**Kick-off: single wafer shipping container, 2 inch**

Labs and small wafer suppliers send and store polished wafers one at a time. They need a small reusable case that keeps one wafer clean, still and unbroken. We plan 50,000 sets a year.

**Wafer.** 50.8 ±0.38 mm across, 0.28 mm thick, with one 15.9 mm flat. Some are up to 0.5 mm thick. Nothing may touch the polished face more than 1 mm in from the edge. The back may be touched within 4 mm of the edge. Holding force is 1 to 4 N in total.

**Handling**
- The wafer goes in and out on a level bench, by vacuum wand or by tweezers with a 0.2 mm blade.
- Gloved hands open and shut the case without tools and without changing grip. Shutting must not drag anything across the wafer.
- A hard wrench of 2 N·m on the shut case does no damage.
- The user can see whether a wafer is inside.

**Size and stacking.** At most 66 mm across and 16 mm high, and 20 g with its wafer. Shut cases stack without sliding off, and the lowest carries 20 N. Open trays also nest on the bench.

**Environment.** Post and storage at -20 to 60 °C. Dust must stay out. An outer sealed bag deals with moisture. The case is washed in deionised water at 60 °C and wiped with isopropanol. The wafer should survive a 1 m fall of the case on any face.

Processes and suppliers are open.

**Design reasoning**

**What can hurt the wafer**

The wafer weighs 1.3 g, so its weight is only 0.013 N and a holding force of 1 to 4 N keeps it still in ordinary handling. Three things can harm it: contact on the polished face, something sliding on it as the case shuts, and a fall. From 1 m the wafer brings 0.0013 kg × 9.81 × 1 m = 12.8 mJ. In a fall on the lid, whatever presses the wafer has to absorb that.

The brief sets two other load cases: 2 N·m on the closure, and 20 N of stack, which should pass round the wafer.

**A round tray with a lid that comes straight down**

I lay the wafer face down in a shallow tray and press its back from the lid. The polished face then looks into a closed hollow, and a vacuum wand can reach the back.

A hinged lid is the obvious alternative. With its hinge 30 mm from the centre, pressing points at 23 mm radius lie 7 mm and 53 mm from the hinge. For 1 mm of spring travel, the near one touches at about 8 degrees open and the far one at 1 degree. The wafer would be pushed on one side alone for most of that swing. A snap lid comes down straighter but lets go with a jerk, and the wafer is loose at that moment. A screwed lid descends level and releases gently.

**Touching only the edge**

The pocket is 51.8 mm across, so the largest wafer, 51.18 mm, still drops in. A flat ledge would touch a ring of the polished face. I use a narrow cone at 10 degrees instead, and only the wafer's edge meets it, 0.9 mm below the rim. Inside the cone the floor falls away at 35 degrees to a dish 2 mm below the wafer.

That slope also makes room for tweezers. The middle of the flat lies 24.1 mm from the centre, inside the cone's rounded inner edge at about 25 mm. With the wafer centred, about 0.47 mm is open between flat and slope, measured square to the slope. A flare at the pocket's mouth leads wafer and blade in.

**Pressing without dragging**

Foam would shed particles. I choose a four-armed leaf spring, 0.8 mm thick, in unfilled acetal. It is springy, and it has no glass fibre to scratch silicon. The arms slope 30.5 degrees toward the wafer and end in round heels, which press at about 23.2 mm radius. That is near the outer edge of a centred wafer, but inside its flat.

The heels stand 4.7 mm above the hub, because arms of 2.9 mm would let the wafer strike the hub in a 1 m fall on the lid. Fully bent, the tips move outward by about 1 mm. Their corners therefore stop at 24.7 mm radius, clear of the 25.9 mm wall.

Closing bends the arms 1.0 mm, or 1.2 mm on a 0.5 mm wafer. Taking each arm as a 10.5 mm strip, 20.4 mm long, with a modulus of 2,700 MPa, the force is 3 × 2,700 × 0.448 × 1.0 / 20.4³ = 0.43 N, or 1.7 N for four. The broad hub stiffens the roots, so I expect about 2.4 N, and 3.0 N on the thick wafer.

If the spring were fixed to the lid, the last 30 degrees of closing would drag its heels 12 mm round the wafer. So it turns on a 2.0 mm peg in a 2.2 mm bore, under a staked head with 0.1 mm of end play. The lid turns and the spring stands still.

**Shutting in one grip**

The thread is 56 mm across with 3 mm engaged. A single start of 1.5 mm pitch would need two turns. Eight starts give a 12 mm lead, so 3 mm takes at most 90 degrees. Lugs would also shut quickly, but under an unbroken lid they need moving cores inside the mould, or windows that let dust in.

The lead angle is atan(12 / (π × 56)) = 3.9 degrees, well below the friction angle, so the thread locks itself without a detent. At a friction of 0.35, a 0.3 N·m twist clamps the rim with about 12 N, and opening takes about 0.24 N·m. The rim's plain top, 54.2 mm across, centres the lid inside its 54.5 mm thread crests before the starts engage.

The foot has four grips reaching 30 mm radius, just proud of the lid's 29.6 mm, so fingers can hold the body while the lid turns. Both shells carry eight faint lobes.

**Dust and stacking on the same ring**

The lid's flat land stops on the body's rim all round, on a ring about 0.5 mm wide. This one stop keeps dust out and sets the spring's travel, however hard the user twists. The thread lies outside and below the ring, away from the wafer.

A raised panel on the lid, 54.2 mm across, enters the 54.6 mm bore in the foot of the next case by 3 mm. The panel's wall stands over the rim, so stack load goes down through the walls. On an open tray the same bore drops 1.2 mm over the rim and rests on the top of the thread.

**Three mouldings**

At 50,000 sets a year, injection moulding suits all three pieces. Machined shells would take cutting time on every piece and leave tool marks on the seat.

- **Body and cover:** clear blue polycarbonate, which shows the wafer and stands the wash. Main walls are 1.2 to 1.8 mm with 1 degree of draft, and the body's underside is hollowed to follow the dish.
- **Body tool:** two splits form the thread and stop below the sealing rim. They part on flats that sit 0.5 mm inside the thread's 56 mm circle, so flash on the crests there stays clear of the lid's thread root.
- **Cover tool:** an unscrewing core keeps the top unpierced. The peg is moulded with a straight 1.3 mm stud, so it has no undercut.
- **Spring tool:** the parting follows the sloped arms, and the gate sits on the hub's back, away from the wafer.

Nothing is bought in. The user supplies the wafer.

**Order of assembly**

1. Trim the gates, then wash, dry and inspect the pieces.
2. Lay the cover inside up and drop the spring on the peg, arms rising away from the cover.
3. Stake the stud to a depth stop and check that the spring turns.
4. The user lays the wafer in the body, turns the cover over, sets it on and twists until it stops.

**Check against the brief**

- **Size:** met, 60 mm over the grips (limit 66) and 15.8 mm high (limit 16).
- **Mass:** 18 g with wafer by estimate, 19 g with a 0.5 mm one, under 20 g; to be weighed.
- **Polished face:** met. The case touches only the wafer's edge.
- **Back contact:** met. At most about 3 mm in from the edge with all play taken up, of 4 mm allowed.
- **Holding force:** 2.4 to 3.0 N estimated; to be tested.
- **Vacuum wand:** met. The back faces up.
- **Tweezers:** to be tested. A nominal wafer pushed fully toward its flat leaves less than 0.3 mm under the flat, little more than the blade's thickness, so the user may have to nudge it back first. Nothing in the case holds blade or wand to the 1 mm and 4 mm contact limits, so I ask the buyer whether these bind them too.
- **One grip:** to be tested with gloves. The turn is 90 degrees at most, but the grips are only 4.8 mm high and stand about 0.4 mm proud of the lid. If fingers slip, the grips must grow, and 66 mm leaves 3 mm a side.
- **No dragging:** missed by a little. The spring doesn't turn on the wafer, but its heels slide outward 0.3 to 0.4 mm on the back as the arms bend. Lower arms would slide 0.2 to 0.3 mm but fail the 1 m fall, so I ask the buyer: is such a slide allowed, on the back only and within 4 mm of the edge?
- **2 N·m wrench:** met by calculation. It clamps with about 90 N, and hoop stress in the skirt is 90 × tan 30° / (2π × 4.8 mm²) = 1.7 MPa. The case then needs about 1.6 N·m to open. Even without friction, the clamp would be 2π × 2,000 / 12 = 1,050 N and the stress 20 MPa, while polycarbonate yields at about 60 MPa.
- **Stack:** met. 20 N on 85 mm² of rim is 0.24 MPa, far below yield, and the panel keeps cases from sliding off.
- **Open trays nest:** met, 1.2 mm deep.
- **Wafer visible:** met, through the clear lid between the spring's arms.
- **Dust:** closed ring all round; to be tested. It is not airtight.
- **Washing:** both plastics stand water at 60 °C and isopropanol, but isopropanol can craze the staked head, which keeps some stress. That is to be tested, and the heads annealed if they craze. Acetone and alkali crack polycarbonate and must be kept away.
- **-20 to 60 °C:** holding force to be tested; a fall at 60 °C with a 0.5 mm wafer is missed by estimate. The spring relaxes in long warm storage and is then replaced with its cover. Acetal is about half as stiff at 60 °C. That leaves about 1.2 N before creep, and about 1.2 N per mm in a fall where a 0.5 mm wafer needs 2.2, so the arms must grow to about 1.0 mm thick, and closing must bend them less to stay within 4 N when cool.
- **1 m fall:** to be tested on every face. On the lid, arms 2.9 mm high would absorb only ½ × 2.4 × (2.9² - 1.0²) = 9 mJ, the energy of a 0.7 m fall. A 0.5 mm wafer weighs 2.3 g, brings 22.6 mJ and would be covered only to about 0.4 m. The 4.7 mm arms absorb ½ × 2.4 × (4.7² - 1.2²) = 24.8 mJ with that wafer. This holds if they measure at least 2 × 22.6 / (4.7² - 1.2²) = 2.2 N per mm together. The 0.2 mm of height still allowed would cover arms down to 2.0 N per mm. The sum leaves out the case's rebound. It also leaves out that the arms stand only 1.0 mm off the lid and meet it at their creases after about 2.5 mm of bend (1.0 / 0.4). From there they are stiffer, so they stop the wafer sooner but press it harder, and the drop test decides.

One trade-off and one more fault remain. The wafer is loose once the lid lifts, so the case must be opened level. The smallest wafer, pushed fully to one side, can slip about 0.4 mm past the cone onto the slope; it still touches only by its edge, but it sits slightly tilted. If an arm then lies over its flat, the heel can bear on the flat's edge. Before release the heels must therefore move about 0.5 mm inward, which still keeps them within 4 mm of the edge.

I won't release the case until the arms and heels are redrawn, it has passed the drop from 1 m and the buyer has allowed the slide.

design.py (build123d, millimetres) builds the pieces and their assembly, and ends with product, the parts list, where each made piece names the folder of its shop programs. Its other words: bodies: what moves as one, the first standing still; joins: how the copies of a body hold; joints: a tree, each at 0 in the pose drawn; after: joints that move first; holds_by: the pair that keeps a setting, or hand, or load; loose: taken away before the rest moves; flexible: thin and springy; order: each copy with the way it comes from, and how far; show: about six seconds of the product at work; set: formed after fitting; prop: only held or worked on; limbs: a latch, tab or flap that bends as part of its piece; carries: the load of its use; yearly: how many are made in a year; spec: the ratings, loads, sizes and flows of such a product; turn: leaves its place by turning.

FILE: design.py
from math import degrees, radians, sqrt, tan

from build123d import *


DRAFT = 1
LEAN = tan(radians(DRAFT))
WALL, PLATE = 1.2, 1.5
PLAY = 0.2
EDGE_R, CORNER_R = 0.3, 0.8
LOBES, LOBE_H, FLANK_R, CREST_R = 8, 0.7, 42, 21  # faint finger lobes round both shells

# Standard 2 inch wafer (SEMI M1) and its wafer pocket, 1 larger
WAFER_D, WAFER_T, WAFER_FLAT = 50.8, 0.28, 15.9
THICKEST_WAFER = 0.5
POCKET_R = (WAFER_D + 1) / 2
SEAT_Z = 8.4
SEAT_R, SEAT_SLOPE = 24.8, 10  # a narrow cone that touches only the wafer's edge
DISH_H, DISH_SLOPE = 2, 35  # the floor falls away inside the seat, so that tweezers slide under the flat
FLARE_W, FLARE_H = 0.5, 0.3  # leads wafer and tweezers into the pocket

# Body
BODY_H, SHOULDER_Z, FOOT_R = 9.3, 4.8, 28.7
RIM_R, RIM_H, RIM_EDGE_R = POCKET_R + WALL, 1.2, 0.15  # the plain top of the rim leads the cover onto the thread
FOOT_BORE_R, FOOT_DEPTH = RIM_R + PLAY, 3  # stacks round a cover's panel or an open body's rim
GRIPS_AT, GRIP_ARC, GRIP_END_R = (0, 130, 180, 310), 12, 5  # the foot bulges into two opposed pairs of grips
GRIP_R = 30

# Twist lock: a quarter turn at most draws the cover down on an eight-start thread that locks itself (lead angle 4 degrees).
# 0.3 N m clamps the cover on the rim with about 12 N, and it opens again at about 0.25 N m.
# The thread has 60 degrees and is 0.75 deep; 0.15 of play a side comes off the body's
THREAD_D, PITCH, STARTS, THREAD_H = 56, 1.5, 8, 3
LEAD = STARTS * PITCH
THREAD_Z = BODY_H - RIM_H
BREAKS, BREAK_X = 4, 27.5  # flats interrupt the body's thread; the mould's splits part on two of them

# Cover: its land seats on the rim all round, which shuts out dust and leads loads past the wafer
SKIRT_R = THREAD_D / 2 + WALL
SKIRT_H = RIM_H + THREAD_H
CLOSED_H = 15.8
COVER_H = CLOSED_H - BODY_H + SKIRT_H
STEP_H, PANEL_T = COVER_H - SKIRT_H - PLATE, 1.6  # the raised panel's wall stands over the rim and carries the next case
CEILING_Z = COVER_H - PANEL_T

# Spring: shutting bends its arms by 1, and they press the wafer with about 2.5 N in all
SPRING_T = 0.8  # the thinnest wall that the mould fills
CREASE_X, HEEL_X, TIP_X = 14.5, 22.5, 24.3  # the tips clear the wall even when fully bent
ROOT_W, TIP_W, WAIST_R = 12, 10, 9
ARM_SLOPE = 30.5  # the arms rise far enough to catch the wafer in a 1 m fall on the lid
ARM_RISE = (HEEL_X - CREASE_X) * tan(radians(ARM_SLOPE))
HEEL_R = 3  # a round heel bears on the wafer, inside its edge and its flat
HOLE_D = 3.2
COLLAR_D, COLLAR_H, COLLAR_BORE = 5.6, 0.8, 2.2  # keeps the hub off the cover, so that it flexes with the arms
PAD_D, PAD_H = 4, 0.2  # the collar bears on this
HUB_DEPTH = PANEL_T + PAD_H + COLLAR_H
SQUEEZE = SEAT_Z + WAFER_T + ARM_RISE + SPRING_T + HUB_DEPTH - CLOSED_H
FLEX_X = 9

# Peg: the cover turns in the spring, so that locking doesn't drag the arms over the wafer
PEG_D, PEG_H = COLLAR_BORE - PLAY, COLLAR_H + PLAY / 2  # up to its shoulder
HEAD_D, HEAD_H = 2.8, 0.5  # staked on the shoulder, and sunk in the hub out of the wafer's reach
STUD_D = 1.3  # the head as moulded

APART, BODY_TURN, COVER_TURN, SPRING_TURN = 64, 25, 22.5, 45
SPRING_PLACE = Pos(0, -APART, HUB_DEPTH) * Rot(0, 0, SPRING_TURN)
LIFT = 20
TWIST = 90 + 180 / LOBES - COVER_TURN - BODY_TURN  # the cover seats with its flanks over the grips


def lobed(radius, height, edge_r):
    """A drafted disc with faint lobes, one on +X; radius is to the flanks between them."""
    with BuildPart() as disc:
        with BuildSketch() as outline:
            with BuildLine():
                crests = [p.position for p in PolarLocations(radius + LOBE_H, LOBES)]
                for a, b in zip(crests, crests[1:] + crests[:1]):
                    RadiusArc(a, b, -FLANK_R)
            make_face()
            fillet(outline.vertices(), CREST_R)
        extrude(amount=height)
        draft(disc.faces().filter_by(GeomType.CYLINDER), Plane.XY, DRAFT)
        fillet(disc.edges().group_by(Axis.Z)[-1], edge_r)
    return disc.part


def thread(male, start, end):
    return {"male": male, "d": THREAD_D, "pitch": PITCH, "starts": STARTS, "from": [0, 0, round(start, 2)], "to": [0, 0, round(end, 2)]}


def seat_z(r):
    return SEAT_Z + (r - WAFER_D / 2) * tan(radians(SEAT_SLOPE))


def grip(inset, height):
    """One bulge of the foot, on +X; inset by a wall, the hollow in it."""
    middle = CenterArc((0, 0), GRIP_R - GRIP_END_R, -GRIP_ARC / 2, GRIP_ARC)
    with BuildPart() as bulge:
        with BuildSketch():
            SlotArc(middle, 2 * (GRIP_END_R - inset))
        extrude(amount=height, dir=(0, 0, 1))
        draft(bulge.faces().filter_by(GeomType.CYLINDER), Plane.XY, DRAFT)
        fillet(bulge.edges().group_by(Axis.Z)[-1], RIM_EDGE_R)
    return bulge.part


def make_body():
    foot, bulge, bulge_hollow = lobed(FOOT_R, SHOULDER_Z, EDGE_R), grip(0, SHOULDER_Z), grip(PLATE, FOOT_DEPTH)
    grip_places = [Rot(0, 0, at) for at in GRIPS_AT]
    floor_z, under_z = SEAT_Z - DISH_H, SEAT_Z - PLATE
    floor_r = SEAT_R - (seat_z(SEAT_R) - floor_z) / tan(radians(DISH_SLOPE))
    wall_r = POCKET_R - (BODY_H - SEAT_Z) * LEAN
    with BuildPart() as body:
        add(foot)
        with Locations(*grip_places):
            add(bulge)
        with BuildSketch(Plane.XZ) as rim:  # thread, rim, flare, pocket, seat, dish
            Polygon((0, SHOULDER_Z), (THREAD_D / 2, SHOULDER_Z), (THREAD_D / 2, THREAD_Z), (RIM_R + RIM_H * LEAN, THREAD_Z), (RIM_R, BODY_H),
                    (POCKET_R + FLARE_W, BODY_H), (POCKET_R, BODY_H - FLARE_H), (wall_r, seat_z(wall_r)),
                    (SEAT_R, seat_z(SEAT_R)), (floor_r, floor_z), (0, floor_z), align=None)
            fillet([v for v in rim.vertices() if v.X >= POCKET_R and v.Y > floor_z], RIM_EDGE_R)
            fillet([v for v in rim.vertices() if 0 < v.X < WAFER_D / 2], CORNER_R)
        revolve(axis=Axis.Z)
        with BuildSketch(Plane.XY.offset(SHOULDER_Z)):  # breaks in the thread
            with PolarLocations(BREAK_X + WALL / 2, BREAKS):
                Rectangle(WALL, RIM_R)
        extrude(amount=BODY_H, mode=Mode.SUBTRACT)
        with BuildSketch(Plane.XZ) as hollow:  # the underside follows the dish
            Polygon((0, 0), (FOOT_BORE_R + FOOT_DEPTH * LEAN, 0), (FOOT_BORE_R, FOOT_DEPTH), (POCKET_R + (under_z - FOOT_DEPTH) * LEAN, FOOT_DEPTH),
                    (POCKET_R, under_z), (SEAT_R + EDGE_R, under_z), (floor_r + EDGE_R, floor_z - PLATE), (0, floor_z - PLATE), align=None)
            fillet([v for v in hollow.vertices() if v.X > 0 and v.Y > 0], EDGE_R)
        revolve(axis=Axis.Z, mode=Mode.SUBTRACT)
        with Locations(*grip_places):
            add(bulge_hollow, mode=Mode.SUBTRACT)
    return body.part


def make_cover(head_d=HEAD_D):
    """Mouth down, on z = 0. With STUD_D it is the moulding before it is staked."""
    cap = lobed(SKIRT_R, SKIRT_H + PLATE, CORNER_R)
    with BuildPart() as cover:
        add(cap)
        with BuildSketch(Plane.XY.offset(SKIRT_H + PLATE)):  # panel
            Circle(RIM_R + STEP_H * LEAN)
        extrude(amount=STEP_H, taper=DRAFT)
        fillet(cover.edges(Select.LAST).group_by(Axis.Z)[0], EDGE_R)
        fillet(cover.edges().group_by(Axis.Z)[-1], EDGE_R)
        with BuildSketch(Plane.XZ) as hollow:  # thread, the land for the body's rim, ceiling
            Polygon((0, 0), (THREAD_D / 2, 0), (THREAD_D / 2, SKIRT_H),
                    (POCKET_R + (CEILING_Z - SKIRT_H) * LEAN, SKIRT_H), (POCKET_R, CEILING_Z), (0, CEILING_Z), align=None)
            fillet([v for v in hollow.vertices() if v.X > 0 and v.Y > 0], EDGE_R)
        revolve(axis=Axis.Z, mode=Mode.SUBTRACT)
        z = CEILING_Z
        for d, high in ((PAD_D, PAD_H), (PEG_D, PEG_H), (head_d, HEAD_H * (HEAD_D / head_d) ** 2)):  # pad, peg, head
            with BuildSketch(Plane.XY.offset(z)):
                Circle(d / 2)
            extrude(amount=-high)
            z -= high
    return cover.part


def under_spring(z):
    """All that lies under a face of the spring whose hub is at z: it rises on four sides from crease to heel."""
    reach, floor, top = TIP_X + TIP_W, -2 * COLLAR_H, z + ARM_RISE
    crease, heel = (x - z * tan(radians(ARM_SLOPE / 2)) for x in (CREASE_X, HEEL_X))
    with BuildPart() as form:
        with BuildSketch(Plane.XZ, Plane.YZ) as side:
            Polygon((0, floor), (reach, floor), (reach, top), (heel, top), (crease, z), (0, z), align=None)
            fillet(side.vertices().sort_by_distance((heel, top, 0))[0], HEEL_R + z)
            mirror(about=Plane.YZ)
        extrude(amount=CREASE_X, both=True)
    return form.part


def make_spring():
    """Arms up, along X and Y."""
    back, front = under_spring(0), under_spring(SPRING_T)
    with BuildPart() as spring:
        with BuildSketch() as cross:
            with PolarLocations(0, 4):
                Polygon((0, -ROOT_W / 2), (TIP_X, -TIP_W / 2), (TIP_X, TIP_W / 2), (0, ROOT_W / 2), align=None)
            fillet([v for v in cross.vertices() if v.center().length < CREASE_X], WAIST_R)
            fillet([v for v in cross.vertices() if v.center().length > TIP_X], CORNER_R)
        extrude(amount=ARM_RISE + 2 * SPRING_T)
        add(front, mode=Mode.INTERSECT)
        add(back, mode=Mode.SUBTRACT)
        with BuildSketch():
            Circle(COLLAR_D / 2)
        extrude(amount=-COLLAR_H, taper=DRAFT)
        with Locations((0, 0, SPRING_T)):
            CounterBoreHole(COLLAR_BORE / 2, HOLE_D / 2, SPRING_T)
    return spring.part


def make_wafer():
    with BuildPart() as wafer:
        with BuildSketch():
            Circle(WAFER_D / 2)
            with Locations((0, sqrt(WAFER_D**2 - WAFER_FLAT**2) / 2)):
                Rectangle(WAFER_D, WAFER_D, align=(Align.CENTER, Align.MIN), mode=Mode.SUBTRACT)
        extrude(amount=WAFER_T)
    return wafer.part


def flex(squeeze):
    return degrees(squeeze / (HEEL_X - FLEX_X))


def lowered(gap):
    """The cover screwed down to gap over the rim, with the arms on the wafer."""
    return {"close.slide": gap, "twist": TWIST - 360 * gap / LEAD, **{f"arm {n}": flex(SQUEEZE - gap) for n in range(1, 5)}}


def arm(n):
    """The spring's n-th arm, as it bends against the wafer."""
    half = (TIP_X + PLAY - FLEX_X) / 2
    middle, corner = Vector(FLEX_X + half, 0).rotate(Axis.Z, 90 * n), Vector(half, half, half)
    root = Plane(SPRING_PLACE * Rot(0, 0, 90 * n) * Pos(FLEX_X, 0, SPRING_T / 2))
    return {"name": f"arm {n}", "of": "Spring-1", "box": [middle - corner, middle + corner], "at": root.origin, "axis": root.y_dir,
            "range": [0, flex(SQUEEZE + THICKEST_WAFER - WAFER_T)]}


if __name__ == "__main__":
    assembly = Compound(children=[
        Rot(0, 0, BODY_TURN) * make_body(),  # Body-1
        Pos(0, 0, SEAT_Z) * make_wafer(),  # Wafer-1
        Pos(0, -APART, COVER_H) * Rot(0, 0, COVER_TURN) * Rot(180, 0, 0) * make_cover(),  # Cover-1
        SPRING_PLACE * make_spring(),  # Spring-1
    ])

product = {
    "name": "Single wafer shipping container, 2 inch",
    "yearly": 50000,
    "pieces": {
        "Body": {"folder": "body", "material": "PC", "finish": "clear #1f9fd6 plastic", "threads": [thread(True, THREAD_Z, SHOULDER_Z)]},
        "Cover": {"folder": "cover", "material": "PC", "finish": "clear #1f9fd6 plastic", "threads": [thread(False, 0, SKIRT_H - EDGE_R)], "set": True},
        "Spring": {"folder": "spring", "material": "acetal (POM)", "finish": "white plastic", "flexible": True},
        "Wafer": {"bought": "silicon wafer 50.8 x 0.28", "material": "silicon", "finish": "#8c99aa polished", "grams": 1.3, "prop": True},
    },
    "bodies": {"tray": ["Body-1", "Wafer-1"], "spring": ["Spring-1"], "cover": ["Cover-1"]},
    "joins": [["Wafer-1", "Body-1", "rests"]],
    "joints": [
        # Nothing guides this move: a hand holds the cover, which carries the spring, turns it over and sets it on the body
        {"name": "close", "type": "turn-slide", "on": "tray", "moves": "spring", "at": [0, -APART / 2, CLOSED_H / 2],
         "axis": [0, 0, 1], "about": [-1, 0, 0], "range": {"slide": [0, LIFT], "turn": [0, 180]}, "after": {"close.slide": LIFT}, "loose": True},
        # The cover turns freely in the spring, which stands still on the wafer. On the body, the thread ties this turn to close.slide
        {"name": "twist", "type": "hinge", "on": "spring", "moves": "cover", "at": [0, -APART, 0], "axis": [0, 0, 1],
         "after": {"close.turn": 180, "close.slide": 0}, "holds_by": ["Cover-1", "Body-1"]},
    ],
    "limbs": [arm(n) for n in range(1, 5)],
    "order": [
        {"put": ["Body-1"]},
        {"put": ["Wafer-1"], "from": [0, 0, 1], "travel": LIFT},
        {"group": "lid", "steps": [{"put": ["Cover-1"]}, {"put": ["Spring-1"], "from": [0, 0, 1], "travel": LIFT}]},
        {"put": ["@lid"], "from": [0, 0, 1], "travel": LIFT},
    ],
    "show": [
        {"move": {"close.slide": LIFT}, "seconds": 0.8},
        {"move": {"close.turn": 180}, "seconds": 1.8},
        {"move": {"close.slide": LEAD * TWIST / 360}, "seconds": 1},
        {"move": lowered(SQUEEZE), "seconds": 1.2},
        {"move": lowered(0), "seconds": 1.2},
    ],
    "carries": [{"on": ["Body-1"], "newtons": 20}],  # a packed stack; on a shut case it reaches the rim through the cover
    "spec": {"mates": [["Body-1", "wafer pocket 50.8", [0, 0, SEAT_Z], [0, 0, 1]]], "wafer": WAFER_D, "range_c": [-20, 60],
             "grams": 18,  # with the wafer
             "loads": [{"joint": "twist", "newton_metres": 2}]},  # a hand's full twist on the seated cover
}
